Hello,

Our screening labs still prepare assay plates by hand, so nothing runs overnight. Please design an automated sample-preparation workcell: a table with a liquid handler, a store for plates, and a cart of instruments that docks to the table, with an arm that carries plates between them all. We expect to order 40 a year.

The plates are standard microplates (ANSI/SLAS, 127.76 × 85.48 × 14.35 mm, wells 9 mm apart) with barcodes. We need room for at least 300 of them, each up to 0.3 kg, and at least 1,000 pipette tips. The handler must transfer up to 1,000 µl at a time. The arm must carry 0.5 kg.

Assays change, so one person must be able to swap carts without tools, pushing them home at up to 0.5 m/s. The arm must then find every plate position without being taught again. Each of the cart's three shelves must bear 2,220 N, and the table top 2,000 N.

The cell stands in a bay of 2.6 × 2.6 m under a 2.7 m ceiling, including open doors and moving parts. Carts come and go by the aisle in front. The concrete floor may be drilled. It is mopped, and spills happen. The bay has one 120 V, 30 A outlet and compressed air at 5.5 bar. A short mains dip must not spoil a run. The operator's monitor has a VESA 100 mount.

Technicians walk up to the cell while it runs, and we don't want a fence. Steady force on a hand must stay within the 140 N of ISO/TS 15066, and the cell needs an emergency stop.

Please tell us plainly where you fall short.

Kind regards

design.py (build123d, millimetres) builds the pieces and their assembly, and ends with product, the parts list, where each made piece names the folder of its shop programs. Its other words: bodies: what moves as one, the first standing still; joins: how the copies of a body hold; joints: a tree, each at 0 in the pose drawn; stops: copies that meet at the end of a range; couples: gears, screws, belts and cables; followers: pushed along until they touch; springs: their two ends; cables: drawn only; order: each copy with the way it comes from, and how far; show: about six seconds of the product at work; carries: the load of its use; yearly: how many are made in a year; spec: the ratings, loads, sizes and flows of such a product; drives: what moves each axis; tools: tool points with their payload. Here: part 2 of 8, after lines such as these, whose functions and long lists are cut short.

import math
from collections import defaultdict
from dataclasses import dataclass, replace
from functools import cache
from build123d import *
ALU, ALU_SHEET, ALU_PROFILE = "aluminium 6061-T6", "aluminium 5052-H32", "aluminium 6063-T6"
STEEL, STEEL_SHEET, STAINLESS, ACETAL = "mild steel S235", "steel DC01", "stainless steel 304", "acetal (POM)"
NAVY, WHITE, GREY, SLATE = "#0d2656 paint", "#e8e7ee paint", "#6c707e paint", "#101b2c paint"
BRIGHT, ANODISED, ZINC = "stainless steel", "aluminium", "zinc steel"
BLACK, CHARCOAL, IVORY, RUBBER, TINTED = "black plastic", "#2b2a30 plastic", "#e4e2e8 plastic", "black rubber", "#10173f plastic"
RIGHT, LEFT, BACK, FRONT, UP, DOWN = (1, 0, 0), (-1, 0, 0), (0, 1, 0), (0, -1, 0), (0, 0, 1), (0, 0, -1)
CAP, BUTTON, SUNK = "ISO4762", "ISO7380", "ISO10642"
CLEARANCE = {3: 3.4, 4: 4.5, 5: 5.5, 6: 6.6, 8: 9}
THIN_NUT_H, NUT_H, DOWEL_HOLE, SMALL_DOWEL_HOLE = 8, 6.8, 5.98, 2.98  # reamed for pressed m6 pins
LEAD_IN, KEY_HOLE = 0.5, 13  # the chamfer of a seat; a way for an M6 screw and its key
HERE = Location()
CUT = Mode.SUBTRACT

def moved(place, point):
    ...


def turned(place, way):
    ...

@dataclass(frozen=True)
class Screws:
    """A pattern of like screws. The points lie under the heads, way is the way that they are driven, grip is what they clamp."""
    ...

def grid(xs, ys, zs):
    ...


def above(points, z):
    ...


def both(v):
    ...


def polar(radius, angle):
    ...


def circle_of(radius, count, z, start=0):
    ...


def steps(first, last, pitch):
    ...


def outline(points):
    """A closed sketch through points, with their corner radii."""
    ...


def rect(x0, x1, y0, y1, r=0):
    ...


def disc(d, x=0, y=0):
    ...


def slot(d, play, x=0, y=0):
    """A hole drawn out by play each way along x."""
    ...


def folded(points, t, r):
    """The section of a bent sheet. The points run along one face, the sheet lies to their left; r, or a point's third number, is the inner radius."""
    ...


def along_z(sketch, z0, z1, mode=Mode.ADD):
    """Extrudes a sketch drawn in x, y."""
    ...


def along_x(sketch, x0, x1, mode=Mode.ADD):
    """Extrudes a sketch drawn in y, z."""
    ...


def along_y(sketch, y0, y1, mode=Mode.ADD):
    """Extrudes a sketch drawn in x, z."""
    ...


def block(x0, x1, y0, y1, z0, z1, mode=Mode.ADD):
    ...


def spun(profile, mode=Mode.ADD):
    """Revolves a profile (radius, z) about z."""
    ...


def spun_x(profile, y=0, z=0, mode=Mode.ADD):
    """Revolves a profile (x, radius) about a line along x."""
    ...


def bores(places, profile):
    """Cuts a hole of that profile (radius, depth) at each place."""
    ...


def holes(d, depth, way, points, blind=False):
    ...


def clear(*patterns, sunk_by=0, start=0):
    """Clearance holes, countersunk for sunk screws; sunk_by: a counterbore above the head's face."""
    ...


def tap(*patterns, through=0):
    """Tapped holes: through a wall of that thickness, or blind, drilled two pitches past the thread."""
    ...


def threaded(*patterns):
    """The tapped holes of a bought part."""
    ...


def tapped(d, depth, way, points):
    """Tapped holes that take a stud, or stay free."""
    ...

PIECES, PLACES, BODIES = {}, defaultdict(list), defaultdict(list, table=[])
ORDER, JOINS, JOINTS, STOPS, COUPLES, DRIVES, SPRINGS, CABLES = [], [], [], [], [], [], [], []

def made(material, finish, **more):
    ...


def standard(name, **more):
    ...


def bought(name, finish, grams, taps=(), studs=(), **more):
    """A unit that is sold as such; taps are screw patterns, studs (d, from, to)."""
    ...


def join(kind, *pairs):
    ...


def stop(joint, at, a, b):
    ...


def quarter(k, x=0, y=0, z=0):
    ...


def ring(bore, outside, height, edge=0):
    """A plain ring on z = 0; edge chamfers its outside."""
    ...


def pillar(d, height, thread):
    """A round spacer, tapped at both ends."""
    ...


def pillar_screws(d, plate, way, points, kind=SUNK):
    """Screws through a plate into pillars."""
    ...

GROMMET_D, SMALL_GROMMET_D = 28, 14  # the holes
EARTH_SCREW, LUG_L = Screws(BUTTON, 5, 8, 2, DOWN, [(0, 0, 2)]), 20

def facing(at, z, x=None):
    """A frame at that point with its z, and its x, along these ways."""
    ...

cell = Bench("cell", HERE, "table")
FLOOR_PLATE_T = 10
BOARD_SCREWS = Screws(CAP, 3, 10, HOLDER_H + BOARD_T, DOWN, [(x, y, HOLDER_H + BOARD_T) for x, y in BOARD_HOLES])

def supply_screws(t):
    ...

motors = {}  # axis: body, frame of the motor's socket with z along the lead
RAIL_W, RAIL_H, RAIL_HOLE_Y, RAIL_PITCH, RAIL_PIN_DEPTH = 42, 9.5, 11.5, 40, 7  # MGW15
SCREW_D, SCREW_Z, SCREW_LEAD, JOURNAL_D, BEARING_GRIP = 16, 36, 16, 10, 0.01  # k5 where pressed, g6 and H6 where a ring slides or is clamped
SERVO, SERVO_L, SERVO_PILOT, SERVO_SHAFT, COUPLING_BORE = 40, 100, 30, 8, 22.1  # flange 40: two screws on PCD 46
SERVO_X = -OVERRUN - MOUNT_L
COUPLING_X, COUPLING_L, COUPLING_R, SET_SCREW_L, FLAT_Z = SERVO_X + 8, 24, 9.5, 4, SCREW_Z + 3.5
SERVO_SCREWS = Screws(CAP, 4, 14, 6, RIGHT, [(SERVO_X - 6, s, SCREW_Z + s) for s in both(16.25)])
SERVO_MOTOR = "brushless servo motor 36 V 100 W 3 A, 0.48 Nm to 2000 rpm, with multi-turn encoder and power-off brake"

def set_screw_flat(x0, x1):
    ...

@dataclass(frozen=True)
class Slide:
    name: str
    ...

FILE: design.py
@standard("ISO4026 M4x4")
def make_set_screw():
    with BuildPart() as part:
        spun([(0, -SET_SCREW_L), (1.25, -SET_SCREW_L), (2, 0.75 - SET_SCREW_L), (2, 0), (0, 0)])
        along_z(outline([polar(1.15, 60 * k) for k in range(6)]), -1.5, 0, CUT)
    return part.part


@bought(SERVO_MOTOR, "black paint", 870)
def make_servo_stator():
    half, back = SERVO / 2, SERVO_X - SERVO_L
    with BuildPart() as part:
        along_x(rect(-half, half, SCREW_Z - half, SCREW_Z + half, 3), back, SERVO_X)
        for _, y, z in SERVO_SCREWS.points:
            along_x(rect(y - 5, y + 5, z - 5, z + 5), back, SERVO_X - SERVO_SCREWS.grip, CUT)
        along_x(disc(SERVO_PILOT, 0, SCREW_Z), SERVO_X, SERVO_X + 2.5)
        block(back + 4, back + 20, half, half + 12, SCREW_Z - 12, SCREW_Z)  # socket
        along_x(disc(SERVO_SHAFT + 0.06, 0, SCREW_Z), SERVO_X - 60, SERVO_X + 2.5, CUT)
        clear(SERVO_SCREWS)
    return part.part


@bought(SERVO_MOTOR, BRIGHT, 29)
def make_servo_rotor():
    with BuildPart() as part:
        along_x(disc(SERVO_SHAFT, 0, SCREW_Z), SERVO_X - 59.9, COUPLING_X + COUPLING_L / 2 - 1)
        set_screw_flat(COUPLING_X + 1, COUPLING_X + COUPLING_L / 2)
    return part.part


# ================================================================ Short slide: small rail and lead-screw servo

MINI_BASE_T, MINI_RAIL_W, MINI_RAIL_H, MINI_CARRIAGE_H, MINI_CARRIAGE_L = 6, 12, 8, 13, 34  # MGN12; only the holes that take a screw are drawn
MINI_BLOCK_L, MINI_BLOCK_W, MINI_H, MINI_Z = 35, 30, 44, 22
MINI_PLATE_T, MINI_PLATE_W, MINI_PLATE_H = 10, 52, 40
MINI_MOTOR, MINI_MOTOR_L, MINI_SCREW_D, MINI_LEAD, MINI_NUT_D, MINI_PILOT = 35, 40, 6, 4, 10, 22  # NEMA 14
MINI_FACE = -MINI_BLOCK_L / 2 - MINI_PLATE_T
MINI_MOTOR_SCREWS = Screws(SUNK, 3, 14, MINI_PLATE_T, LEFT, grid([-MINI_BLOCK_L / 2], both(13), (MINI_Z - 13, MINI_Z + 13)))
MINI_FOOT_SCREWS = Screws(SUNK, 4, 14, MINI_BASE_T, UP, grid([MINI_PLATE_T / 2], both(21), [-MINI_BASE_T]))
MINI_GUIDE = "profile rail guide MGN12C, cut to length"
MINI_ACTUATOR = "lead screw servo actuator 35 mm, 36 V 1 A, screw 6 x 4 with anti-backlash nut, multi-turn encoder"


def mini_screws(t):
    """Through a plate of that thickness and the slide block into the carriage."""
    grip = t + MINI_H - MINI_CARRIAGE_H
    return Screws(CAP, 3, 5 * math.ceil((grip + 2) / 5), grip, DOWN, grid(both(7.5), both(10), [MINI_H + t]))


def mini_rail_screws(xs):
    return Screws(CAP, 3, 10, 4.5, DOWN, grid(xs, [0], [4.5]))


def mini_rail(travel, screws):
    w = MINI_RAIL_W / 2
    with BuildPart() as part:
        along_x(outline([(-w, 0), (w, 0), (w, 4.5), (w - 1, 5.5), (w, 6.5), (w, MINI_RAIL_H), (-w, MINI_RAIL_H), (-w, 6.5), (1 - w, 5.5), (-w, 4.5)]), 0.3 - MINI_BLOCK_L / 2, travel + MINI_BLOCK_L / 2 - 0.3)
        clear(screws, sunk_by=4)
    return part.part


@dataclass(frozen=True)
class MiniSlide:
    name: str
    length: float  # between the first and last place of a block
    blocks: tuple  # where the blocks stand
    frame: Location
    rail_holes: tuple
    speed: float
    lead: float = MINI_LEAD

    def rail_screws(self):
        return mini_rail_screws(self.rail_holes)

    def end(self):
        return Pos(self.length + MINI_BLOCK_L / 2, 0, 0)

    def foot_screws(self):
        return [MINI_FOOT_SCREWS.at(self.frame * place) for place in (Pos(MINI_FACE, 0, 0), self.end())]

    def drill_base(self):
        clear(*self.foot_screws())
        tap(self.rail_screws().at(self.frame), through=MINI_BASE_T)

    def rail(self):
        return mini_rail(self.length, self.rail_screws())

    def screw(self):
        neck, r = self.length + MINI_BLOCK_L / 2 - 0.5, MINI_SCREW_D / 2
        with BuildPart() as part:
            spun_x([(MINI_FACE - 29.9, 0), (MINI_FACE - 29.9, r), (neck, r), (neck, 1.97), (neck + 9.5, 1.97), (neck + 10, 1.5), (neck + 10, 0)], z=MINI_Z)
        return part.part

    def fit(self, base):
        """One block makes a slide; two make a gripper, on a screw with a left and a right half."""
        axis, up, pair = self.name.lower(), turned(self.frame, UP), len(self.blocks) > 1
        spin, movers = axis + " screw", list(zip([axis, axis + " left"], [Pos(x, 0, 0) for x in self.blocks]))
        base.step([base.copy(f"{self.name} rail", self.frame), *(base.copy("Mini carriage", self.frame * place, body) for body, place in movers)], up, 20)
        base.screw(self.rail_screws(), place=self.frame)
        kit = base.aside(axis + " screw unit", self.frame)
        mount = kit.put("Mini mount")
        kind = self.name if pair else "Mini"
        stator, screw, *nuts = kit.step([kit.copy(f"{kind} motor"), kit.copy(f"{self.name} screw", body=spin), *(kit.copy(f"{kind} nut", place, body) for body, place in movers)], LEFT, self.length + 60)
        kit.screw(MINI_MOTOR_SCREWS)
        blocks = [kit.put("Mini block", place, RIGHT, self.length + 60, body) for body, place in movers[::-1]][::-1]
        end = kit.put("Mini end block", self.end(), RIGHT)
        join("glue", *zip(nuts, blocks))  # retaining compound
        base.take(kit, up)
        base.screw(*self.foot_screws())
        first, last = (self.length + MINI_BLOCK_L) / 2 * pair - self.blocks[0], self.length - self.blocks[0]
        kit.joint(axis, "slide", base.body, (self.blocks[0], 0, MINI_RAIL_H), RIGHT, [first, last])
        kit.joint(spin, "hinge", base.body, (MINI_FACE, 0, MINI_Z), RIGHT)
        stop(axis, first, blocks[0], blocks[1] if pair else mount)
        stop(axis, last, blocks[0], end)
        COUPLES.append({"follows": spin, "drive": axis, "ratio": -360 / self.lead, "between": [screw, nuts[0]], "unit": True})
        if pair:
            kit.joint(movers[1][0], "slide", base.body, (self.blocks[1], 0, MINI_RAIL_H), LEFT, [first, last])
            COUPLES.append({"follows": movers[1][0], "drive": spin, "ratio": -self.lead / 360, "between": [nuts[1], screw], "unit": True})
        DRIVES.append({"joint": axis, "by": [stator, screw], "rated": 45, "peak": 90, "speed": self.speed})
        motors[axis] = (base.body, kit.frame * facing((MINI_FACE - MINI_MOTOR_L + 12, -MINI_MOTOR / 2 - 4, MINI_Z), FRONT))


@bought(MINI_GUIDE, BRIGHT, 34, taps=[mini_screws(6)])
def make_mini_carriage():
    w, top = MINI_RAIL_W / 2 + 0.05, MINI_RAIL_H + 0.05
    with BuildPart() as part:
        block(*both(MINI_CARRIAGE_L / 2), -13.5, 13.5, 3, MINI_CARRIAGE_H)
        along_x(outline([(-w, 0), (w, 0), (w, 4.55), (w - 0.95, 5.5), (w, 6.45), (w, top), (-w, top), (-w, 6.45), (0.95 - w, 5.5), (-w, 4.55)]), *both(MINI_CARRIAGE_L / 2), CUT)
        threaded(mini_screws(6))
    return part.part


def mini_motor():
    half, back = MINI_MOTOR / 2, MINI_FACE - MINI_MOTOR_L
    with BuildPart() as part:
        along_x(rect(-half, half, MINI_Z - half, MINI_Z + half, 3), back, MINI_FACE)
        along_x(disc(MINI_PILOT, 0, MINI_Z), MINI_FACE, MINI_FACE + 2)
        block(back + 5, back + 19, -half - 4, -half, MINI_Z - 5, MINI_Z + 5)  # socket
        along_x(disc(MINI_SCREW_D + 0.06, 0, MINI_Z), MINI_FACE - 30, MINI_FACE + 2, CUT)
        threaded(MINI_MOTOR_SCREWS)
    return part.part


def mini_nut():
    with BuildPart() as part:
        along_x(disc(MINI_NUT_D - 0.04, 0, MINI_Z) - disc(MINI_SCREW_D + 0.1, 0, MINI_Z), -10, 10)
    return part.part


@bought(MINI_ACTUATOR, "black paint", 170, taps=[MINI_MOTOR_SCREWS])
def make_mini_motor():
    return mini_motor()


@bought(MINI_ACTUATOR, "brass", 8)
def make_mini_nut():
    return mini_nut()


@made(ALU, ANODISED)
def make_mini_block():
    with BuildPart() as part:
        block(*both(MINI_BLOCK_L / 2), *both(MINI_BLOCK_W / 2), MINI_CARRIAGE_H, MINI_H)
        holes(MINI_NUT_D, MINI_BLOCK_L, RIGHT, [(-MINI_BLOCK_L / 2, 0, MINI_Z)])
        clear(mini_screws(6))
    return part.part


@made(ALU, ANODISED)
def make_mini_mount():
    with BuildPart() as part:
        block(MINI_FACE, MINI_FACE + MINI_PLATE_T, *both(MINI_PLATE_W / 2), 0, MINI_PLATE_H)
        holes(MINI_PILOT + 0.1, MINI_PLATE_T, RIGHT, [(MINI_FACE, 0, MINI_Z)])
        clear(MINI_MOTOR_SCREWS)
        tap(MINI_FOOT_SCREWS.at(Pos(MINI_FACE, 0, 0)))
    return part.part


@made(ACETAL, BLACK)
def make_mini_end_block():
    with BuildPart() as part:
        block(0, MINI_PLATE_T, *both(MINI_PLATE_W / 2), 0, MINI_PLATE_H)
        holes(4.02, MINI_PLATE_T, RIGHT, [(0, 0, MINI_Z)])
        tap(MINI_FOOT_SCREWS)
    return part.part


# ================================================================ Turning joint: hollow spindle, belt and geared servo
# The axis is z; z = 0 is the underside of the housing, and the motor lies toward -x.

HOUSING_H, HOUSING_W, HOUSING_WALL, HOUSING_FLOOR = 42, 84, 4, 4
BEARING_6805 = (25, 28.8, 37, 7)
JOINT_SEAT_D, SPACER_L = BEARING_6805[2] + BEARING_GRIP, HOUSING_H - HOUSING_FLOOR - 2 * BEARING_6805[3]
JOINT_CLAMP, BEARING_END_PLAY, JOINT_PRELOAD = 0.03, 0.08, 0.02  # both spacers are turned to suit their measured pair of bearings
DROP, FLANGE_D, FLANGE_T, PILOT_D, NECK_D, SPINDLE_BORE = 46, 76, 6, 32, 34, 13
BELT_CENTRES, BELT_W, BELT_T, BELT_Z, BELT_TAKE_UP = 81.5, 16, 1.5, 48, 1  # AT5, 320 long; the motor slides in slots to tension it
PULLEY_D, PULLEY_TEETH, PINION_D, PINION_TEETH, PULLEY_WEB, SPINDLE_TOP = 70.4, 45, 22.6, 15, 59, 52
PULLEY_TOP, PULLEY_GAP = BELT_Z + BELT_W + 1, 0.5  # the pulley stands off the spindle's end, so that its hub clamps the inner rings
MOTOR_PLATE_T, GEARMOTOR_D, GEARMOTOR_L, GEARMOTOR_SHAFT, BRAKE_L = 4, 56, 36, 8, 20
MOTOR_PLATE_TOP = HOUSING_H + MOTOR_PLATE_T
BOSS_X = -48  # where the solid end of a housing begins
FLANGE_SCREWS = Screws(SUNK, 4, 12, FLANGE_T, DOWN, circle_of(32, 4, FLANGE_T, 45))  # on the driven link's top face
MOTOR_PLATE_SCREWS = Screws(SUNK, 4, 12, MOTOR_PLATE_T, DOWN, grid(both(22), both(20), [MOTOR_PLATE_TOP]))
GEARMOTOR_SCREWS = Screws(BUTTON, 3, 8, MOTOR_PLATE_T, DOWN, circle_of(23, 4, MOTOR_PLATE_TOP)).at(Pos(-BELT_CENTRES, 0, 0))
PULLEY_HOLES = circle_of(9.5, 6, PULLEY_WEB)
PULLEY_PINS, PIN_SLOT_W, PIN_SLOT_PLAY = PULLEY_HOLES[::3], 3.02, 0.2
PULLEY_SCREWS = Screws(CAP, 3, 14, PULLEY_WEB - SPINDLE_TOP, DOWN, [p for p in PULLEY_HOLES if p not in PULLEY_PINS])
GEARMOTOR = "flat brushless servo 36 V 45 W 2 A with 10:1 planetary gearbox, backlash under 3 arcmin, and multi-turn encoder, 2.2 Nm to 190 rpm"
BRAKE_MOTOR = GEARMOTOR + ", and power-off brake"


def joint_seat(place=HERE):
    """The bearing bore of a housing, and the threads for the motor plate."""
    bores([place * Pos(0, 0, HOUSING_H)], [(JOINT_SEAT_D / 2 + LEAD_IN, 0), (JOINT_SEAT_D / 2, LEAD_IN), (JOINT_SEAT_D / 2, HOUSING_H - HOUSING_FLOOR), (NECK_D / 2, HOUSING_H - HOUSING_FLOOR), (NECK_D / 2, HOUSING_H)])
    tap(MOTOR_PLATE_SCREWS.at(place))


@made(ALU, ANODISED)
def make_spindle():
    bore, journal, shoulder = SPINDLE_BORE / 2, (BEARING_6805[0] - BEARING_GRIP) / 2, BEARING_6805[1] / 2 - 0.2
    with BuildPart() as part:
        spun([(bore + 1, -DROP - 2), (PILOT_D / 2 - 0.55, -DROP - 2), (PILOT_D / 2 - 0.05, -DROP - 1.5), (PILOT_D / 2 - 0.05, -DROP), (FLANGE_D / 2, -DROP), (FLANGE_D / 2, FLANGE_T - DROP - 0.5), (FLANGE_D / 2 - 0.5, FLANGE_T - DROP),
              (NECK_D / 2 + 2, FLANGE_T - DROP), (NECK_D / 2, FLANGE_T - DROP + 2), (NECK_D / 2, -2), (shoulder, -2), (shoulder, HOUSING_FLOOR), (journal, HOUSING_FLOOR), (journal, SPINDLE_TOP - 0.5), (journal - 0.5, SPINDLE_TOP), (bore, SPINDLE_TOP), (bore, -DROP - 1)])
        clear(FLANGE_SCREWS.at(Pos(0, 0, -DROP)))
        tap(PULLEY_SCREWS)
        holes(SMALL_DOWEL_HOLE, 5, DOWN, above(PULLEY_PINS, SPINDLE_TOP), blind=True)
    return part.part


@standard("BEARING 6805")
def make_joint_bearing_inner():
    return ring(*BEARING_6805[:2], BEARING_6805[3])


@standard("BEARING 6805")
def make_joint_bearing_outer():
    return ring(BEARING_6805[1] + 0.1, *BEARING_6805[2:], 0.3)


@made(ALU, ANODISED)
def make_bearing_spacer():
    """With the two outer rings it is longer than their seat, so that the motor plate clamps them."""
    return ring(NECK_D - 1, BEARING_6805[2] - 0.1, SPACER_L + JOINT_CLAMP)


@made(ALU, ANODISED)
def make_inner_spacer():
    """Shorter than the outer spacer by the end play of the two bearings and by what preloads them, back to back."""
    return ring(BEARING_6805[0] + 0.1, BEARING_6805[1] - 0.2, SPACER_L + JOINT_CLAMP - BEARING_END_PLAY - JOINT_PRELOAD)


@made(ALU, ANODISED)
def make_motor_plate():
    with BuildPart() as part:
        along_z(outline([(29, -28, 10), (29, 28, 10), (-48, 28), (-60, 31), (-BELT_CENTRES - 32, 31, 12), (-BELT_CENTRES - 32, -31, 12), (-60, -31), (-48, -28)]), HOUSING_H, MOTOR_PLATE_TOP)
        along_z(disc(NECK_D), HOUSING_H, MOTOR_PLATE_TOP, CUT)
        for x, y, d in [(-BELT_CENTRES, 0, 28.2)] + [(x, y, CLEARANCE[3]) for x, y, _ in GEARMOTOR_SCREWS.points]:
            along_z(slot(d, BELT_TAKE_UP, x, y), HOUSING_H, MOTOR_PLATE_TOP, CUT)
        clear(MOTOR_PLATE_SCREWS)
    return part.part


def gearmotor_case(brake=0):
    foot = HOUSING_H - GEARMOTOR_L
    with BuildPart() as part:
        along_z(disc(GEARMOTOR_D, -BELT_CENTRES), foot - brake, HOUSING_H)
        along_z(disc(28, -BELT_CENTRES), HOUSING_H, HOUSING_H + 3)
        block(-BELT_CENTRES - 31, -BELT_CENTRES - 25, -6, 6, 28, 38)  # socket
        along_z(disc(GEARMOTOR_SHAFT + 0.06, -BELT_CENTRES), foot + 8, HOUSING_H + 3, CUT)
        threaded(GEARMOTOR_SCREWS)
    return part.part


@bought(GEARMOTOR, "black paint", 300, taps=[GEARMOTOR_SCREWS])
def make_gearmotor_case():
    return gearmotor_case()


@bought(BRAKE_MOTOR, "black paint", 480, taps=[GEARMOTOR_SCREWS])
def make_brake_motor_case():
    return gearmotor_case(BRAKE_L)


def shaft_flat(play=0):
    return disc(GEARMOTOR_SHAFT + play) & rect(-5, 3.2 + play / 2, -5, 5)


def gearmotor_shaft():
    with BuildPart() as part:
        along_z(disc(GEARMOTOR_SHAFT), HOUSING_H - GEARMOTOR_L + 8.1, BELT_Z - 1.5)
        along_z(shaft_flat(), BELT_Z - 1.5, PULLEY_TOP)
    return part.part


@bought(GEARMOTOR, BRIGHT, 18)
def make_gearmotor_shaft():
    return gearmotor_shaft()


@bought(BRAKE_MOTOR, BRIGHT, 18)
def make_brake_motor_shaft():
    return gearmotor_shaft()


def toothed(d, teeth):
    """The rim of an AT5 pulley."""
    half = 180 / teeth
    return outline([polar(r, 2 * half * k + a * half) for k in range(teeth) for r, a in ((d / 2, -0.3), (d / 2, 0.3), (d / 2 - 1.1, 0.48), (d / 2 - 1.1, 1.52))])


@bought("timing pulley AT5, 15 teeth, flanged, D bore 8", ANODISED, 20)
def make_pinion():
    with BuildPart() as part:
        along_z(disc(PINION_D + 4), BELT_Z - 1.5, BELT_Z - 0.5)
        along_z(toothed(PINION_D, PINION_TEETH), BELT_Z - 0.5, BELT_Z + BELT_W + 0.5)
        along_z(disc(PINION_D + 4), BELT_Z + BELT_W + 0.5, BELT_Z + BELT_W + 1.5)
        along_z(shaft_flat(0.03), BELT_Z - 1.5, BELT_Z + BELT_W + 1.5, CUT)
    return part.part


@bought("timing pulley AT5, 45 teeth, bored to order", ANODISED, 145)
def make_pulley():
    with BuildPart() as part:
        along_z(toothed(PULLEY_D, PULLEY_TEETH), BELT_Z - 1, PULLEY_TOP)
        along_z(disc(BEARING_6805[1] - 0.4), HOUSING_H, BELT_Z - 1)
        along_z(disc(BEARING_6805[0] + 0.05), HOUSING_H, SPINDLE_TOP + PULLEY_GAP, CUT)
        along_z(disc(SPINDLE_BORE), SPINDLE_TOP, PULLEY_WEB, CUT)
        along_z(disc(50), PULLEY_WEB, PULLEY_TOP, CUT)
        clear(PULLEY_SCREWS)
        for x, y, _ in PULLEY_PINS:  # the bore centres the pulley; the dowels drive it by the flanks of two radial slots
            along_z(slot(PIN_SLOT_W, PIN_SLOT_PLAY, x, y), SPINDLE_TOP, PULLEY_WEB, CUT)
    return part.part

@bought("timing belt 16 AT5 320, steel cords, 44 N a tooth and cm", RUBBER, 18, material="rubber")
def make_belt():
    lean = math.degrees(math.acos((PULLEY_D - PINION_D) / 2 / BELT_CENTRES))

    def loop(grow):
        big, small = (lambda a: Vector(polar(PULLEY_D / 2 + grow, a))), (lambda a: Vector(polar(PINION_D / 2 + grow, a)) - Vector(BELT_CENTRES, 0))
        a, b = 180 - lean, lean - 180
        return Face(Wire([Edge.make_three_point_arc(big(b), big(0), big(a)), Edge.make_line(big(a), small(a)), Edge.make_three_point_arc(small(a), small(180), small(b)), Edge.make_line(small(b), big(b))]))

    with BuildPart() as part:
        along_z(loop(BELT_T) - loop(0), BELT_Z, BELT_Z + BELT_W)
    return part.part


def fit_spindle(link, place):
    """Bolts a spindle on the top face of the link that it turns."""
    spindle = link.put("Spindle", place * Pos(0, 0, DROP))
    join("press", *((pin, spindle) for pin in link.put_all("Small dowel", [place * Pos(p) for p in above(PULLEY_PINS, DROP + SPINDLE_TOP - 5)])))
    link.screw(FLANGE_SCREWS, place=place)
    return spindle, link.frame * place * Pos(0, 0, DROP)


def fit_joint(host, axis, place, spindle, span, speed, kind="Gearmotor"):
    """Puts bearings and motor in a housing; gives the step that closes the joint once the housing is on its spindle.
    All four rings slide into place; the motor plate clamps the outer ones, the pulley the inner ones."""
    spin, (_, spindle_frame), seat = axis + " motor", spindle, place * Pos(0, 0, HOUSING_FLOOR)
    rings = ["Joint bearing outer", "Joint bearing inner"]
    host.put_unit(rings, seat, bodies=[None, axis])
    host.put_unit(["Bearing spacer", "Inner spacer"], seat * Pos(0, 0, BEARING_6805[3]), bodies=[None, axis])
    host.put_unit(rings, seat * Pos(0, 0, BEARING_6805[3] + SPACER_L), bodies=[None, axis])
    drive, on_motor = host.aside(axis + " gearmotor", place), Pos(-BELT_CENTRES, 0, 0)
    case, shaft = drive.step([drive.copy(kind + " case"), drive.copy(kind + " shaft", on_motor, spin)])
    drive.put("Motor plate")
    drive.screw(GEARMOTOR_SCREWS)
    pinion = drive.put("Pinion", on_motor, body=spin)
    join("glue", (pinion, shaft))  # retaining compound; the flat takes the torque
    host.take(drive)
    host.screw(MOTOR_PLATE_SCREWS, place=place)
    drive.joint(axis, "hinge", host.body, (0, 0, HOUSING_H / 2), UP, span)
    drive.joint(spin, "hinge", host.body, (-BELT_CENTRES, 0, HOUSING_H), UP)
    DRIVES.append({"joint": axis, "by": [case, shaft], "rated": 6, "peak": 12, "speed": speed, "brake": kind == "Brake motor"})
    motors[axis] = (host.body, drive.frame * facing((-BELT_CENTRES - 31, 0, 33), LEFT))

    def close(bench):
        there = bench.frame.inverse() * spindle_frame
        pulley = bench.put("Pulley", there, body=axis)
        bench.screw(PULLEY_SCREWS, place=there, body=axis)
        belt = bench.copy("Belt", bench.frame.inverse() * drive.frame, host.body)
        bench.steps.append({"put": [belt], "in_place": "wound"})
        COUPLES.append({"follows": spin, "drive": axis, "between": [pinion, pulley], "belt": belt})

    return close


# ================================================================ Slewing rings, castors and plate nests

RING_H, RING_OUTSIDE, RING_RACE, RING_BORE = 21, 450, 410, 370
RING_SCREWS = Screws(SUNK, 5, 25, 16, DOWN, circle_of(216, 6, 16, 30))
ROTOR_RING, TURNTABLE_RING = "ball slewing ring 450", "ball turntable ring 450 with detent brake and end stops"
TURNTABLE_SWING = 170


def ring_top_screws(t):
    return Screws(SUNK, 5, 20, t, DOWN, circle_of(194, 6, RING_H + t))


def lug(inner, middle, half):
    """A stop lug above the fixed race, with radial flanks."""
    return outline([polar(r, middle + a) for r, a in ((inner, -half), (214, -half), (214, half), (inner, half))])


def fixed_race(swing=None):
    r = RING_RACE / 2
    with BuildPart() as part:
        spun([(r, 0), (RING_OUTSIDE / 2, 0), (RING_OUTSIDE / 2, 16), (r, 16), (r, 13.5), (r + 3, 10.5), (r, 7.5)])
        if swing:
            along_z(lug(r + 2, 180, (180 - swing) / 2), 16, RING_H - 0.5)
        clear(RING_SCREWS)
    return part.part


def turning_race(t, swing=None):
    r = RING_RACE / 2 - 0.08
    with BuildPart() as part:
        spun([(RING_BORE / 2, 5), (r, 5), (r, 7.5), (r + 3, 10.5), (r, 13.5), (r, RING_H), (RING_BORE / 2, RING_H)])
        if swing:
            along_z(lug(r - 2, 0, (180 - swing) / 2), 16.5, RING_H)
        threaded(ring_top_screws(t))
    return part.part


@dataclass(frozen=True)
class Castor:
    """Its origin is the middle of the plate's top face; the wheel trails toward -y."""

    height: float
    wheel_d: float
    wheel_w: float
    trail: float
    plate: tuple
    screws: Screws

    def swivel(self):
        """Radius of the swivel's races, and the height at which they part."""
        return min(self.screws.points[-1][0] - 7, 0.36 * self.wheel_d), -self.screws.grip - 6

    def top(self):
        r, seam = self.swivel()
        along_z(rect(*both(self.plate[0] / 2), *both(self.plate[1] / 2), 6), -self.screws.grip, 0)
        spun([(0, seam - 9), (r / 2, seam - 9), (r / 2, seam - 6), (r / 3, seam - 6), (r / 3, seam), (r, seam, 2), (r, -self.screws.grip), (0, -self.screws.grip)])
        clear(self.screws)

    def fork(self, play):
        axle, cheek, r = self.wheel_d / 2 - self.height, self.wheel_w / 2 + 1, 0.16 * self.wheel_d
        crown, (swivel, seam) = self.wheel_d - self.height + 4, self.swivel()
        neck, head = swivel / 3 + play, swivel / 2 + play
        spun([(0, crown), (swivel - 3, crown), (swivel - 3, seam - 7), (swivel, seam - 7, 2), (swivel, seam, 2), (neck, seam), (neck, seam - 6 + play), (head, seam - 6 + play), (head, seam - 9 - play), (0, seam - 9 - play)])
        block(-cheek - 3, cheek + 3, -0.6 * swivel, 0.9 * swivel, crown, crown + 4)
        for x in (-cheek - 3, cheek):
            along_x(outline([(-0.6 * swivel, crown), (-self.trail - 1.5 * r, axle - r, 0.8 * r), (-self.trail + r, axle - r, 0.8 * r), (0.9 * swivel, crown)]), x, x + 3)
        along_x(disc(0.12 * self.wheel_d, -self.trail, axle), *both(cheek))
        for x in (-cheek - 8, cheek + 3):  # the axle's head and nut
            along_x(Pos(-self.trail, axle) * outline([polar(0.1 * self.wheel_d, 60 * k) for k in range(6)]), x, x + 5)

    def wheel(self):
        w, r = self.wheel_w / 2, self.wheel_d / 2
        side = [(w + 0.9, 0.12 * r + 0.05), (w + 0.9, 0.3 * r), (w - 3, 0.3 * r), (w - 3, 0.6 * r), (w, 0.66 * r), (w, r, 0.35 * w)]  # hub, web and tyre
        with BuildPart() as part:
            spun_x([*((-x, *rest) for x, *rest in side), *side[::-1]], -self.trail, r - self.height)
        return part.part


PLATE_L, PLATE_W, PLATE_H, WELL_PITCH = 127.76, 85.48, 14.35, 9  # ANSI/SLAS microplate
NEST_T, NEST_X, NEST_HALF, NEST_SLOT, GUIDE_H, GUIDE_L = 6, both(76), 57, 33, 7, 120
NEST_PLAY, NEST_PIN_D, NEST_PIN_SHANK = 0.3, 7, 4
GUIDE_Y, NEST_PIN_AT = PLATE_W / 2 + NEST_PLAY, Pos(-(PLATE_L + NEST_PIN_D) / 2 - NEST_PLAY, 39)
GUIDE_SCREWS = Screws(SUNK, 3, 12, GUIDE_H, DOWN, grid(both(45), [51.5], [GUIDE_H]))
NEST_SCREWS = Screws(SUNK, 4, 12, NEST_T, DOWN, grid([56], both(25), [0]))


@made(ALU, NAVY)
def make_nest():
    """Its origin is the middle of the plate's footprint."""
    with BuildPart() as part:
        along_z(rect(*NEST_X, *both(NEST_HALF), 3), -NEST_T, 0)
        along_z(rect(NEST_X[0] - 10, 43, *both(NEST_SLOT), 5), -NEST_T, 0, CUT)
        bores([NEST_PIN_AT, quarter(2) * NEST_PIN_AT], [(NEST_PIN_SHANK / 2, 0), (NEST_PIN_SHANK / 2, NEST_T)])
        clear(NEST_SCREWS)
        tap(GUIDE_SCREWS, GUIDE_SCREWS.at(quarter(2)), through=NEST_T)
    return part.part


def guide_section():
    return outline([(GUIDE_Y, 0), (NEST_HALF, 0), (NEST_HALF, GUIDE_H), (GUIDE_Y + 3, GUIDE_H), (GUIDE_Y, GUIDE_H - 4)])


@made(ACETAL, IVORY)
def make_nest_guide():
    with BuildPart() as part:
        along_x(guide_section(), *both(GUIDE_L / 2))
        clear(GUIDE_SCREWS)
    return part.part


@bought("locating pin, stainless, cone head 7 x 7, shank 4", BRIGHT, 2)
def make_nest_pin():
    """One at each end leads the plate in lengthwise, as the guides do across."""
    r, shank = NEST_PIN_D / 2, NEST_PIN_SHANK / 2 - 0.015
    with BuildPart() as part:
        spun([(0, 0.5 - NEST_T), (shank - 0.3, 0.5 - NEST_T), (shank, 1 - NEST_T), (shank, 0), (r, 0), (r, GUIDE_H - 4), (1, GUIDE_H), (0, GUIDE_H)])
    return part.part


def fit_nest(bench, place, body=None):
    nest = bench.aside(f"nest {len(PLACES['Nest']) + 1}", place, body)
    name = nest.put("Nest")
    for side in (HERE, quarter(2)):
        nest.put("Nest guide", side)
        nest.screw(GUIDE_SCREWS, place=side)
        join("glue", (nest.put("Nest pin", side * NEST_PIN_AT), name))  # retaining compound
    bench.take(nest, travel=15)
    bench.screw(NEST_SCREWS, place=place, body=body)
    return name


@bought("microplate, 96 wells", IVORY, 45, prop=True, material="PS")
def make_microplate():
    with BuildPart() as part:
        along_z(rect(*both(PLATE_L / 2), *both(PLATE_W / 2), 3), 0, PLATE_H)
        holes(7, 11, DOWN, grid(steps(-49.5, 49.5, WELL_PITCH), steps(-31.5, 31.5, WELL_PITCH), [PLATE_H]))
    return part.part


# ================================================================ Plate carousel
# Its origin lies on the floor, on the rotor's axis.

CAROUSEL = Pos(400, 340, 0)
PROW, SHOULDER_Y, FLANK, STERN, REAR_BOX_X, REAR_BOX_Y = -380, -240, 360, 345, 320, 458
PROW_ANGLE, PROW_L = math.degrees(math.atan2(SHOULDER_Y - PROW, FLANK)), math.hypot(SHOULDER_Y - PROW, FLANK)
BASE_Z, BASE_T, HEAD_Z, HEAD_T = 87, 20, 870, 12
BASE_TOP, HEAD_TOP = BASE_Z + BASE_T, HEAD_Z + HEAD_T
CASE_T, CASE_Z, CASE_TOP, REAR_BOX_Z, REAR_BOX_TOP = 2, 868, 1015, 890, 1035
CASE_PILLARS, CASE_PILLAR_H = grid(both(250), both(150), [HEAD_TOP]), CASE_TOP - CASE_T - HEAD_TOP
CORNER_LEG, CORNER_T, CORNER_HALF = 90, 14, 45 + PROW_ANGLE / 2
CORNER_POSTS = [Pos(FLANK, SHOULDER_Y) * Rot(0, 0, 90 + CORNER_HALF), Pos(-FLANK, SHOULDER_Y) * Rot(0, 0, 90 - CORNER_HALF)]
CORNER_BOLTS = [moved(Rot(0, 0, s * CORNER_HALF), (60, -s * CORNER_T / 2, 0))[:2] for s in both(1)]
STERN_POST = 70
STERN_POSTS = [quarter(0, FLANK - STERN_POST / 2, STERN - STERN_POST / 2), quarter(2, STERN_POST / 2 - FLANK, STERN - STERN_POST / 2)]
STERN_BOLTS = [(-15, -15), (15, 15)]
SMALL_CASTOR = Castor(BASE_Z - FLOOR_PLATE_T, 50, 24, 28, (62, 62), Screws(BUTTON, 6, 12, 3, UP, grid(both(24), both(24), [-3])))
SMALL_CASTORS = [quarter(1, x, y, BASE_Z) for x in both(295) for y in (-200, 225)]
DROP_PIN_D, DROP_PIN_H = 20, 100  # two pins through the base hold the carousel's place on the floor plate
DROP_PIN_SCREWS = Screws(CAP, 8, 110, DROP_PIN_H, DOWN, grid((-250, 160), [398], [FLOOR_PLATE_T + DROP_PIN_H]))
# Doors
DOOR_T, DOOR_Z, SIDE_DOOR_Z, DOOR_TOP, DOOR_GAP, DOOR_SWING = 5, 112, 127, 866, 2, 110
HINGE_ZS, HINGE_H, HINGE_Y, LEAF_T, CATCH_Z = (132, 713), 43, -9, 6, 466
DOOR_HALF = PROW_L - CORNER_LEG - DOOR_GAP
FRONT_HINGE = Pos(0, PROW) * Rot(0, 0, PROW_ANGLE) * Pos(DOOR_HALF, 0)  # x along the face, y inward
FRONT_CATCH = Pos(0, PROW) * Rot(0, 0, -PROW_ANGLE) * Pos(-DOOR_HALF, 0)
SIDE_HINGE = quarter(1, FLANK, STERN - STERN_POST - DOOR_GAP)
SIDE_CATCH = quarter(1, FLANK, SHOULDER_Y + CORNER_LEG + DOOR_GAP)
LEAF_SCREWS = Screws(BUTTON, 4, 14, LEAF_T, BACK, grid([20], [-LEAF_T], (10, 33)))
DOOR_LEAF_SCREWS = Screws(BUTTON, 4, 10, DOOR_T, FRONT, grid([-20], [DOOR_T], (HINGE_H + 10, HINGE_H + 33)))
CATCH_SCREWS = Screws(BUTTON, 4, 20, 12, BACK, grid([-24], [-12], (CATCH_Z + 10, CATCH_Z + 44)))
STRIKER_SCREWS = Screws(BUTTON, 4, 10, DOOR_T, FRONT, grid([14], [DOOR_T], (CATCH_Z + 10, CATCH_Z + 44)))
KNOB_AT, KNOB_SCREW = FRONT_CATCH * facing((14, 0, 822), FRONT), Screws(BUTTON, 4, 12, DOOR_T, UP, [(0, 0, -DOOR_T)])
SHOE_T, SHOE_H = 2, 22
POST_HINGE_TAPS = [LEAF_SCREWS.at(Pos(0, 0, z)) for z in HINGE_ZS]
PANEL_YS = (SHOULDER_Y + CORNER_LEG + DOOR_GAP - 20, STERN + DOOR_GAP - 20)
PANEL_SCREWS = Screws(BUTTON, 4, 12, DOOR_T, RIGHT, grid([-FLANK - DOOR_T], PANEL_YS, (HINGE_ZS[0] + 10, HINGE_ZS[1] + 33)))
JAMB_T, JAMB_W = 10, 60  # the side door bears on two jambs when it is pushed
JAMBS = [Pos(FLANK - DOOR_T - 2.5 - JAMB_T / 2, y) for y in (SHOULDER_Y + CORNER_LEG + 1 + JAMB_W / 2, STERN - STERN_POST - 1 - JAMB_W / 2)]
JAMB_BOLTS = [(0, y) for y in both(20)]
# Rotor and racks
DISC_T, LOWER_DISC_Z, UPPER_DISC_Z, SPIDER_Z = 10, BASE_TOP + RING_H, 760, HEAD_TOP - DROP - 10
RACK_COUNT, RACK_PHASE, RACK_Z = 14, -59, LOWER_DISC_Z + DISC_T
RACK_T, RACK_INNER, RACK_OUTER, RACK_HALF, RACK_H, RACK_LIP, RACK_GRIP = 1.2, 200, 331, 43.5, 597, 53, 8  # the top plate lifts over its tooth under the catch's pin
LEDGE_COUNT, LEDGE_PITCH, LEDGE_Z, LEDGE_L, LEDGE_W = 24, 23, 41.4, 96, 9
RACK_CENTRE, RACK_PINS, TOOTH_Y, TOOTH_RISE = 266, (220, 310), 37, 1.5
RACKS = [Rot(0, 0, RACK_PHASE + 360 * k / RACK_COUNT) * Pos(0, 0, RACK_Z) for k in range(RACK_COUNT)]
LEDGES = [LEDGE_Z + LEDGE_PITCH * k for k in range(LEDGE_COUNT)]
RODS = circle_of(200, 4, 0, 15)
HUB_SCREWS = [Screws(SUNK, 6, 20, DISC_T, UP, circle_of(16, 3, LOWER_DISC_Z)), Screws(SUNK, 6, 20, DISC_T, DOWN, circle_of(16, 3, UPPER_DISC_Z + DISC_T))]
ROD_SCREWS = [pillar_screws(6, DISC_T, way, [(x, y, z) for x, y, _ in RODS]) for way, z in ((UP, UPPER_DISC_Z), (DOWN, SPIDER_Z + DISC_T))]
ROTOR_BLOCK_BACK = -152
ROTOR_BLOCK_SCREWS = Screws(CAP, 5, 50, HOUSING_H, DOWN, grid((ROTOR_BLOCK_BACK + 8, 36), both(35), [HOUSING_H]))
# Picker and nests
# The picker works in the open, by limited force: its lift's lead is coded for 3.4 A, which gives 95 N, and 126 N with its weight.
# What rises and falls past the nests stays 25 from them, as ISO 13854 asks for a finger.
MAST_X, MAST_Y, MAST_W, MAST_T = -130, 395, 80, 30
STERN_WINDOW_Y, STERN_SLOT = 371, (MAST_X - MAST_W / 2 - 1, 85)  # two windows close the stern but for the mast and the spatula's way; a third jamb backs the wide one
JAMBS += [quarter(1, STERN_SLOT[1] + 20 + JAMB_W / 2, STERN_WINDOW_Y - JAMB_T / 2)]
STERN_WINDOW_SCREWS = Screws(BUTTON, 4, 12, DOOR_T, RIGHT, grid([-STERN_POST / 2 - DOOR_T], [0], (170, 490, 810)))
MAST_BOLTS = [(MAST_X + x, MAST_Y - 19) for x in both(10)]
PICKER = Slide("Picker lift", 600, 16, facing((MAST_X, MAST_Y, 776), BACK, DOWN), 300, lead=32, pitch=2 * RAIL_PITCH, overload=1.13)
PICKER_Z = moved(PICKER.saddle(), (0, 0, 0))[2]
SWING_Y, BRACKET_T, BRACKET_DROP = 546, 6, 64
SWING = Pos(0, SWING_Y, PICKER_Z - BRACKET_DROP + BRACKET_T)
SWING_RISE, SWING_SOCKET = 4, facing((-50, 18, -30), BACK)
SWING_SCREWS = Screws(SUNK, 4, 14, BRACKET_T, DOWN, grid(both(25), both(25), [0]))
SLIDE_BASE_SCREWS = Screws(SUNK, 4, 12, MINI_BASE_T, DOWN, [(x, s * y, SWING_RISE + MINI_BASE_T) for x, y in ((-2, 18), (14, 12)) for s in both(1)])
REACH = MiniSlide("Spatula reach", 170, (0,), Pos(-50, 0, SWING_RISE + MINI_BASE_T), (30, 105, 180), 200)
SPATULA_BASE_X, LEAD_WAY = (-80, 149), Rot(0, 0, -135)  # the reach motor's lead comes up through the swing's bore, and out along a slot
SPATULA_T, SPATULA_CLAMP_T, SPATULA_PLATE_X = 2, 4, 160
SPATULA_SCREWS, STRIP_T, STRIP_W, STRIP_L = mini_screws(SPATULA_T + SPATULA_CLAMP_T), 1.5, 6, 76
SPATULA_TOP = MINI_H + SPATULA_T + STRIP_T
CRADLE_X, CRADLE_HALF, CRADLE_T = (79, SPATULA_BASE_X[1]), 44, 3
CRADLE_SCREWS = Screws(BUTTON, 4, 8, CRADLE_T, UP, grid((90, 125), both(21), [SWING_RISE - CRADLE_T]))
SCANNER_SCREWS = Screws(SUNK, 4, 12, BRACKET_T, UP, grid(both(10), [0], [-BRACKET_T]))
PICKER_SCANNER = SWING * Pos(-70, -50, 0)
NEST_REACH, NEST_ZS, BRACE_T, BRACE_X = 252, (561, 751), 4, 327
BRACE_SCREWS = Screws(BUTTON, 5, 12, BRACE_T, FRONT, grid([305], [STERN + BRACE_T], (-35, -90)))
HEAD_BOARDS = {"rotor": Pos(-200, 0, HEAD_TOP), "picker lift": Pos(-190, 90, HEAD_TOP) * Rot(0, 0, 180), "spatula swing": Pos(-190, 220, HEAD_TOP), "spatula reach": Pos(-190, 290, HEAD_TOP)}
HEAD_SUPPLY, HEAD_EARTH = quarter(-1, 130, 0, HEAD_TOP), quarter(-1, 85, 175, HEAD_TOP)
HEAD_CABLE_HOLES, CATCH_WAY = [(-206, 420), (-183, 420), (-240, 420)], (-24, 32)  # all hang beyond the mast, out of the scanner's view
HEAD_LEAD_HOLES = above(HEAD_CABLE_HOLES[:2], HEAD_TOP) + [moved(catch, (*CATCH_WAY, HEAD_TOP)) for catch in (FRONT_CATCH, SIDE_CATCH)]


def end_screws(bolts, d):
    """Through the base and the head into a post."""
    return [Screws(SUNK, d, 35, BASE_T, UP, [(x, y, BASE_Z) for x, y in bolts]), Screws(SUNK, d, 25, HEAD_T, DOWN, [(x, y, HEAD_TOP) for x, y in bolts])]


def frame_screws(k):
    return [end_screws(CORNER_BOLTS, 6)[k].at(p) for p in CORNER_POSTS] + [end_screws(STERN_BOLTS, 8)[k].at(p) for p in STERN_POSTS] + [end_screws(JAMB_BOLTS, 5)[k].at(p) for p in JAMBS] + [end_screws(MAST_BOLTS, 6)[k]]


def hull(inset=0, stern_r=0):
    """The plan of base and head, with the tail that holds the picker's mast, the stern's jamb and the drop pins."""
    flank, stern = FLANK - inset, STERN - inset
    return outline([(0, PROW + inset), (flank, SHOULDER_Y + inset), (flank, stern, stern_r), (180, stern, 6), (180, 418, 6), (20, 418, 6), (20, REAR_BOX_Y - 8, 6), (-270, REAR_BOX_Y - 8, 6), (-270, stern, 6), (-flank, stern, stern_r), (-flank, SHOULDER_Y + inset)])


@made(ALU, NAVY)
def make_carousel_base():
    with BuildPart() as part:
        along_z(hull(), BASE_Z, BASE_TOP)
        along_z(disc(RING_BORE - 30), BASE_Z, BASE_TOP, CUT)
        holes(DROP_PIN_D, BASE_T, DOWN, above(DROP_PIN_SCREWS.points, BASE_TOP))
        clear(*frame_screws(0))
        tap(RING_SCREWS.at(Pos(0, 0, BASE_TOP)), *(SMALL_CASTOR.screws.at(c) for c in SMALL_CASTORS))
    return part.part


@made(ALU, ANODISED)
def make_drop_pin():
    return ring(CLEARANCE[8], DROP_PIN_D - 0.2, DROP_PIN_H, 1)


@made(ALU, ANODISED)
def make_carousel_head():
    with BuildPart() as part:
        along_z(hull(0.5, CASE_T), HEAD_Z, HEAD_TOP)  # its stern corners follow the case's bends
        along_z(disc(NECK_D + 6), HEAD_Z, HEAD_TOP, CUT)
        along_z(disc(GEARMOTOR_D + 4, -BELT_CENTRES), HEAD_Z, HEAD_TOP, CUT)  # for the rotor's brake
        along_z(rect(MAST_X - 36, MAST_X + 36, MAST_Y - 1, REAR_BOX_Y), HEAD_Z, HEAD_TOP, CUT)  # for the lift's motor
        holes(SMALL_GROMMET_D, HEAD_T, DOWN, HEAD_LEAD_HOLES)
        holes(GROMMET_D, HEAD_T, DOWN, above(HEAD_CABLE_HOLES[2:], HEAD_TOP))
        clear(*frame_screws(1), supply_screws(HEAD_T).at(HEAD_SUPPLY), pillar_screws(6, HEAD_T, UP, [(x, y, HEAD_Z) for x, y, _ in CASE_PILLARS]))
        tap(ROTOR_BLOCK_SCREWS.at(Pos(0, 0, HEAD_TOP)), *(BOARD_SCREWS.at(p) for p in HEAD_BOARDS.values()), EARTH_SCREW.at(HEAD_EARTH), through=HEAD_T)
    return part.part


def corner_section():
    return folded([polar(CORNER_LEG, CORNER_HALF), (0, 0), polar(CORNER_LEG, -CORNER_HALF)], CORNER_T, 1) + outline([(0, 0), polar(14, -CORNER_HALF), (12, 0), polar(14, CORNER_HALF)])


@made(ALU_PROFILE, WHITE)
def make_corner_post():
    local = CORNER_POSTS[0].inverse()
    with BuildPart() as part:
        along_z(corner_section(), BASE_TOP, HEAD_Z)
        tap(*end_screws(CORNER_BOLTS, 6))
        tap(*(s.at(local * FRONT_HINGE) for s in POST_HINGE_TAPS), CATCH_SCREWS.at(local * SIDE_CATCH), through=CORNER_T)
        bores([local * SIDE_CATCH * facing((CATCH_WAY[0], 0, CATCH_Z + 27), FRONT)], [(2.75, 0), (2.75, CORNER_T)])  # for the switch's cable
    return part.part


@made(ALU, WHITE)
def make_stern_post():
    local = STERN_POSTS[0].inverse()
    with BuildPart() as part:
        along_z(rect(*both(STERN_POST / 2), *both(STERN_POST / 2), 2), BASE_TOP, HEAD_Z)
        tap(*end_screws(STERN_BOLTS, 8), STERN_WINDOW_SCREWS, *(s.at(local * SIDE_HINGE) for s in POST_HINGE_TAPS), *(BRACE_SCREWS.at(local * Pos(0, 0, z)) for z in NEST_ZS))
    return part.part


@made(ALU, ANODISED)
def make_door_jamb():
    with BuildPart() as part:
        block(*both(JAMB_T / 2), *both(JAMB_W / 2), BASE_TOP, HEAD_Z)
        tap(*end_screws(JAMB_BOLTS, 5))
    return part.part


@made(ALU, ANODISED)
def make_picker_mast():
    with BuildPart() as part:
        block(MAST_X - MAST_W / 2, MAST_X + MAST_W / 2, MAST_Y - MAST_T, MAST_Y, BASE_TOP, HEAD_Z)
        tap(*end_screws(MAST_BOLTS, 6))
        PICKER.drill_base()
    return part.part


SMALL_CASTOR_UNIT = "swivel castor 50, plate 62 x 62, with brake"


@bought(SMALL_CASTOR_UNIT, ZINC, 190)
def make_small_castor_fork():
    with BuildPart() as part:  # its brake holds swivel and wheel
        SMALL_CASTOR.top()
        SMALL_CASTOR.fork(0)
        along_x(outline([(0, -20), (18, -3), (46, -3), (46, -7), (6, -50), (0, -50)]), -15, 15)
        along_y(disc(8, 0, -38), 10, 28)
    return part.part


@bought(SMALL_CASTOR_UNIT, CHARCOAL, 50)
def make_small_castor_wheel():
    return SMALL_CASTOR.wheel()


@bought(ROTOR_RING, ANODISED, 1200)
def make_rotor_ring_outer():
    return fixed_race()


@bought(ROTOR_RING, ANODISED, 1100, taps=[ring_top_screws(DISC_T)])
def make_rotor_ring_inner():
    return turning_race(DISC_T)


def spoke_windows(count, inner, outer, spoke, start):
    """Windows between spokes of that width."""
    half = 180 / count
    apex = spoke / 2 / math.sin(math.radians(half))
    window = outline([(apex + x, y, 8) for x, y in (polar(inner, -half), polar(outer, -half), polar(outer, half), polar(inner, half))])
    return [Rot(0, 0, start + half + 2 * half * k) * window for k in range(count)]


@made(ALU, ANODISED)
def make_lower_disc():
    with BuildPart() as part:
        along_z(disc(650), LOWER_DISC_Z, RACK_Z)
        for window in spoke_windows(6, 25, 140, 36, 0):
            along_z(window, LOWER_DISC_Z, RACK_Z, CUT)
        holes(DOWEL_HOLE, DISC_T, DOWN, [moved(rack, (r, 0, 0)) for rack in RACKS for r in RACK_PINS])
        clear(HUB_SCREWS[0], ring_top_screws(DISC_T).at(Pos(0, 0, BASE_TOP)))
    return part.part


@made(ALU, ANODISED)
def make_upper_disc():
    with BuildPart() as part:
        along_z(disc(600), UPPER_DISC_Z, UPPER_DISC_Z + DISC_T)
        for window in spoke_windows(8, 30, 210, 28, 15):
            along_z(window, UPPER_DISC_Z, UPPER_DISC_Z + DISC_T, CUT)
        clear(HUB_SCREWS[1], ROD_SCREWS[0])
        tap(tapped(12, DISC_T, DOWN, circle_of(RACK_CENTRE, RACK_COUNT, UPPER_DISC_Z + DISC_T, RACK_PHASE)), through=DISC_T)
    return part.part


@made(ALU, ANODISED)
def make_rotor_column():
    with BuildPart() as part:
        along_z(disc(50), RACK_Z, UPPER_DISC_Z)
        tap(*HUB_SCREWS)
    return part.part


@made(ALU, ANODISED)
def make_rotor_rod():
    return pillar(20, SPIDER_Z - UPPER_DISC_Z - DISC_T, 6)


@made(ALU, ANODISED)
def make_spider():
    with BuildPart() as part:
        along_z(Rot(0, 0, 15) * outline([moved(quarter(k), p)[:2] + (r,) for k in range(4) for p, r in (((216, -16, 0), 10), ((216, 16, 0), 10), ((36, 36, 0), 20))]), SPIDER_Z, SPIDER_Z + DISC_T)
        along_z(disc(PILOT_D + 0.2), SPIDER_Z, SPIDER_Z + DISC_T, CUT)
        clear(ROD_SCREWS[1])
        tap(FLANGE_SCREWS.at(Pos(0, 0, SPIDER_Z + DISC_T)), through=DISC_T)
    return part.part


@made(ALU, ANODISED)
def make_rotor_block():
    with BuildPart() as part:
        along_z(rect(ROTOR_BLOCK_BACK, 44, *both(HOUSING_W / 2), 5), 0, HOUSING_H)
        along_z(rect(ROTOR_BLOCK_BACK + 16, BOSS_X, *both(HOUSING_W / 2 - HOUSING_WALL), 10), HOUSING_FLOOR, HOUSING_H, CUT)
        along_z(disc(GEARMOTOR_D + 4, -BELT_CENTRES), 0, HOUSING_FLOOR, CUT)
        joint_seat()
        clear(ROTOR_BLOCK_SCREWS)
        tap(cover_screws(ROTOR_BLOCK_BACK, 0))
    return part.part


@made("PA12", IVORY)
def make_rotor_cover():  # guards the belt
    return link_cover(ROTOR_BLOCK_BACK, 0, COVER_WALL, notch=6)


def rack_side(hand):
    """A wall with its lanced ledges; hand is the sign of its y."""
    wall = [(RACK_INNER, RACK_HALF), (RACK_OUTER, RACK_HALF), (RACK_OUTER, RACK_LIP)]
    x0, x1 = RACK_CENTRE - LEDGE_L / 2, RACK_CENTRE + LEDGE_L / 2
    tip, outer = RACK_HALF + RACK_T / 2 - LEDGE_W, RACK_HALF + RACK_T
    with BuildPart() as part:
        along_z(folded(wall, RACK_T, RACK_T), 0, RACK_H)
        add([Solid.make_box(x1 - x0, RACK_T, LEDGE_W - RACK_T / 2, Plane((x0, RACK_HALF, z + RACK_T / 2))) for z in LEDGES], mode=CUT)
        add([Solid.make_box(x1 - x0, outer - tip, RACK_T, Plane((x0, tip, z - RACK_T / 2))) for z in LEDGES])
        if hand < 0:
            mirror(about=Plane.XZ, mode=Mode.REPLACE)
    return part.part


@made(STAINLESS, BRIGHT)
def make_rack_left_side():
    return rack_side(1)


@made(STAINLESS, BRIGHT)
def make_rack_right_side():
    return rack_side(-1)


@made(STAINLESS, BRIGHT)
def make_rack_spine():
    with BuildPart() as part:
        along_y(folded([(RACK_OUTER - 3, RACK_H + RACK_GRIP), (RACK_OUTER - 3, RACK_H), (RACK_INNER, RACK_H), (RACK_INNER, 0), (RACK_OUTER - 3, 0)], RACK_T, RACK_T), *both(RACK_HALF))
        holes(26, RACK_T, RIGHT, grid([RACK_INNER], [0], steps(32, 560, 33)))
        holes(6.3, RACK_T, UP, grid(RACK_PINS, [0], [0]))
        holes(6.3, RACK_T, DOWN, [(RACK_CENTRE, 0, RACK_H)])
    return part.part


@made(STAINLESS, BRIGHT)
def make_rack_comb():
    """A tooth stands in front of each ledge, so that no plate slides out of a carried rack; the spatula lifts the plate over it."""
    tops = [z + RACK_T / 2 + TOOTH_RISE for z in LEDGES]
    teeth = [point for z in tops for point in ((RACK_HALF + RACK_T, z - 3), (TOOTH_Y, z - 3), (TOOTH_Y, z), (RACK_HALF + RACK_T, z))]
    with BuildPart() as part:
        along_x(outline([(RACK_LIP, RACK_H), (RACK_LIP, 0), (RACK_HALF + RACK_T, 0), *teeth, (RACK_HALF + RACK_T, RACK_H)]), *both(RACK_T / 2))
    return part.part


RACK_CATCH, CATCH_STROKE = "indexing plunger M12, pin 6, stroke 14, with spring and rest position", 14
CATCH_TIP, CATCH_SEAT = RACK_Z + RACK_H - 4, UPPER_DISC_Z + DISC_T
CATCH_NOSE, CATCH_TOP = CATCH_TIP + CATCH_STROKE + 2, CATCH_SEAT + 6
CATCH_COLLAR = (CATCH_NOSE + 6, CATCH_NOSE + 10)


@bought(RACK_CATCH, BRIGHT, 22, studs=[(12, (0, 0, CATCH_NOSE), (0, 0, CATCH_SEAT))])
def make_rack_catch():
    """With its knob pulled up, the rack lifts off its two pins and comes straight out."""
    with BuildPart() as part:
        along_z(disc(12), CATCH_NOSE, CATCH_SEAT)
        along_z(outline([polar(9.8, 60 * k) for k in range(6)]), CATCH_SEAT, CATCH_TOP)
        along_z(disc(6.06), CATCH_NOSE, CATCH_TOP, CUT)
        along_z(disc(8.1), CATCH_COLLAR[0], CATCH_COLLAR[1] + CATCH_STROKE, CUT)
    return part.part


@bought(RACK_CATCH, BRIGHT, 24)
def make_catch_pin():
    (low, high), knob = CATCH_COLLAR, CATCH_TOP + 0.5
    with BuildPart() as part:
        spun([(0, CATCH_TIP), (2, CATCH_TIP), (3, CATCH_TIP + 2), (3, low), (4, low), (4, high), (3, high), (3, knob), (6, knob), (6, knob + 9), (11, knob + 12), (11, knob + 17), (0, knob + 17)])
    return part.part


def case_wall(hand):
    with BuildPart() as part:
        along_z(folded([(REAR_BOX_X, STERN), (FLANK, STERN), (FLANK, SHOULDER_Y), (1, PROW + 0.4)], CASE_T, CASE_T), CASE_Z, CASE_TOP - CASE_T)
        if hand < 0:
            mirror(about=Plane.YZ, mode=Mode.REPLACE)
            add(CASE_SWITCH * Solid.make_box(14, 10, 26, Plane((-7, -5, -13))), mode=CUT)
            clear(CASE_SWITCH_SCREWS.at(CASE_SWITCH))
    return part.part


CASE_SWITCH = Pos(0, PROW, 953) * Rot(0, 0, -PROW_ANGLE) * Pos(-325, 0)
CASE_SWITCH_SCREWS = Screws(BUTTON, 3, 8, CASE_T, BACK, grid(both(22), [-CASE_T], both(32)))


@made(ALU_SHEET, NAVY)
def make_case_right_wall():
    return case_wall(1)

@made(ALU_SHEET, NAVY)
def make_case_left_wall():
    return case_wall(-1)


@bought("rocker circuit breaker 250 V 6 A, two poles, on a mounting frame", BLACK, 60, taps=[CASE_SWITCH_SCREWS])
def make_carousel_switch():
    with BuildPart() as part:
        block(-28, 28, 0, 25, -38, 38)
        block(-6.5, 6.5, -4, 0, -12.5, 12.5)
        threaded(CASE_SWITCH_SCREWS)
    return part.part


LID_SCREWS = pillar_screws(6, CASE_T, DOWN, [(x, y, CASE_TOP) for x, y, _ in CASE_PILLARS], BUTTON)
REAR_BOX_FRONT = STERN - 8


@made(ALU_SHEET, NAVY)
def make_case_lid():
    x, y = FLANK + CASE_T, STERN + CASE_T
    with BuildPart() as part:
        along_z(outline([(0, PROW - CASE_T), (x, SHOULDER_Y - 1.3, 4), (x, y, 4), (REAR_BOX_X, y), (REAR_BOX_X, STERN - 3), (-REAR_BOX_X, STERN - 3), (-REAR_BOX_X, y), (-x, y, 4), (-x, SHOULDER_Y - 1.3, 4)]), CASE_TOP - CASE_T, CASE_TOP)
        clear(LID_SCREWS)
        holes(CLEARANCE[3], CASE_T, DOWN, grid((-52, -38), [-102], [CASE_TOP]))
    return part.part


@made(ALU_SHEET, NAVY)
def make_rear_box():
    relief = 2 * CASE_T + 0.5
    with BuildPart() as part:
        along_x(folded([(REAR_BOX_Y, REAR_BOX_Z), (REAR_BOX_Y, REAR_BOX_TOP), (REAR_BOX_FRONT, REAR_BOX_TOP), (REAR_BOX_FRONT, CASE_TOP)], CASE_T, CASE_T), *both(REAR_BOX_X - relief))
        along_y(folded([(REAR_BOX_X, REAR_BOX_Z), (REAR_BOX_X, REAR_BOX_TOP), (-REAR_BOX_X, REAR_BOX_TOP), (-REAR_BOX_X, REAR_BOX_Z)], CASE_T, CASE_T), STERN - 3, REAR_BOX_Y - relief)
        block(*both(REAR_BOX_X - relief), REAR_BOX_FRONT + relief, STERN - 3, REAR_BOX_TOP - CASE_T, REAR_BOX_TOP)
    return part.part


@made(ALU, ANODISED)
def make_case_pillar():
    return pillar(16, CASE_PILLAR_H, 6)


def door_holes(hinge, catch):
    clear(*(DOOR_LEAF_SCREWS.at(hinge * Pos(0, 0, z)) for z in HINGE_ZS), STRIKER_SCREWS.at(catch))


@made("acrylic", "clear")
def make_front_door():
    with BuildPart() as part:
        along_z(folded([moved(FRONT_CATCH, (DOOR_GAP, 0, 0))[:2], (0, PROW), moved(FRONT_HINGE, (-DOOR_GAP, 0, 0))[:2]], DOOR_T, 8), DOOR_Z, DOOR_TOP)
        door_holes(FRONT_HINGE, FRONT_CATCH)
        clear(KNOB_SCREW.at(KNOB_AT))
    return part.part


@bought("mushroom knob 22, M4", CHARCOAL, 8, taps=[KNOB_SCREW])
def make_door_knob():
    with BuildPart() as part:
        spun([(0, 0), (6, 0), (6, 11), (11, 14), (11, 20, 3), (0, 20)])
        threaded(KNOB_SCREW)
    return part.part


@made(ALU_SHEET, GREY)
def make_door_shoe():
    """Laps over the post at each free corner of the front door, which therefore can't be pushed in."""
    with BuildPart() as part:
        along_y(rect(-14, 54, 0, SHOE_H, 5), -SHOE_T, 0)
    return part.part


@bought("self-adhesive door buffer 34 x 14 x 14", RUBBER, 8, material="rubber")
def make_door_buffer():
    with BuildPart() as part:
        along_z(rect(-14, 0, -17, 17, 2), -14, 0)
    return part.part


@made("acrylic", "clear")
def make_side_door():
    with BuildPart() as part:
        block(FLANK - DOOR_T, FLANK, SHOULDER_Y + CORNER_LEG + 2 * DOOR_GAP, STERN - STERN_POST - 2 * DOOR_GAP, SIDE_DOOR_Z, DOOR_TOP)
        door_holes(SIDE_HINGE, SIDE_CATCH)
    return part.part


@made("acrylic", "clear")
def make_side_window():
    with BuildPart() as part:
        along_x(rect(PANEL_YS[0] - 12, PANEL_YS[1] + 12, DOOR_Z, DOOR_TOP, 4), -FLANK - DOOR_T, -FLANK)
        clear(PANEL_SCREWS)
    return part.part
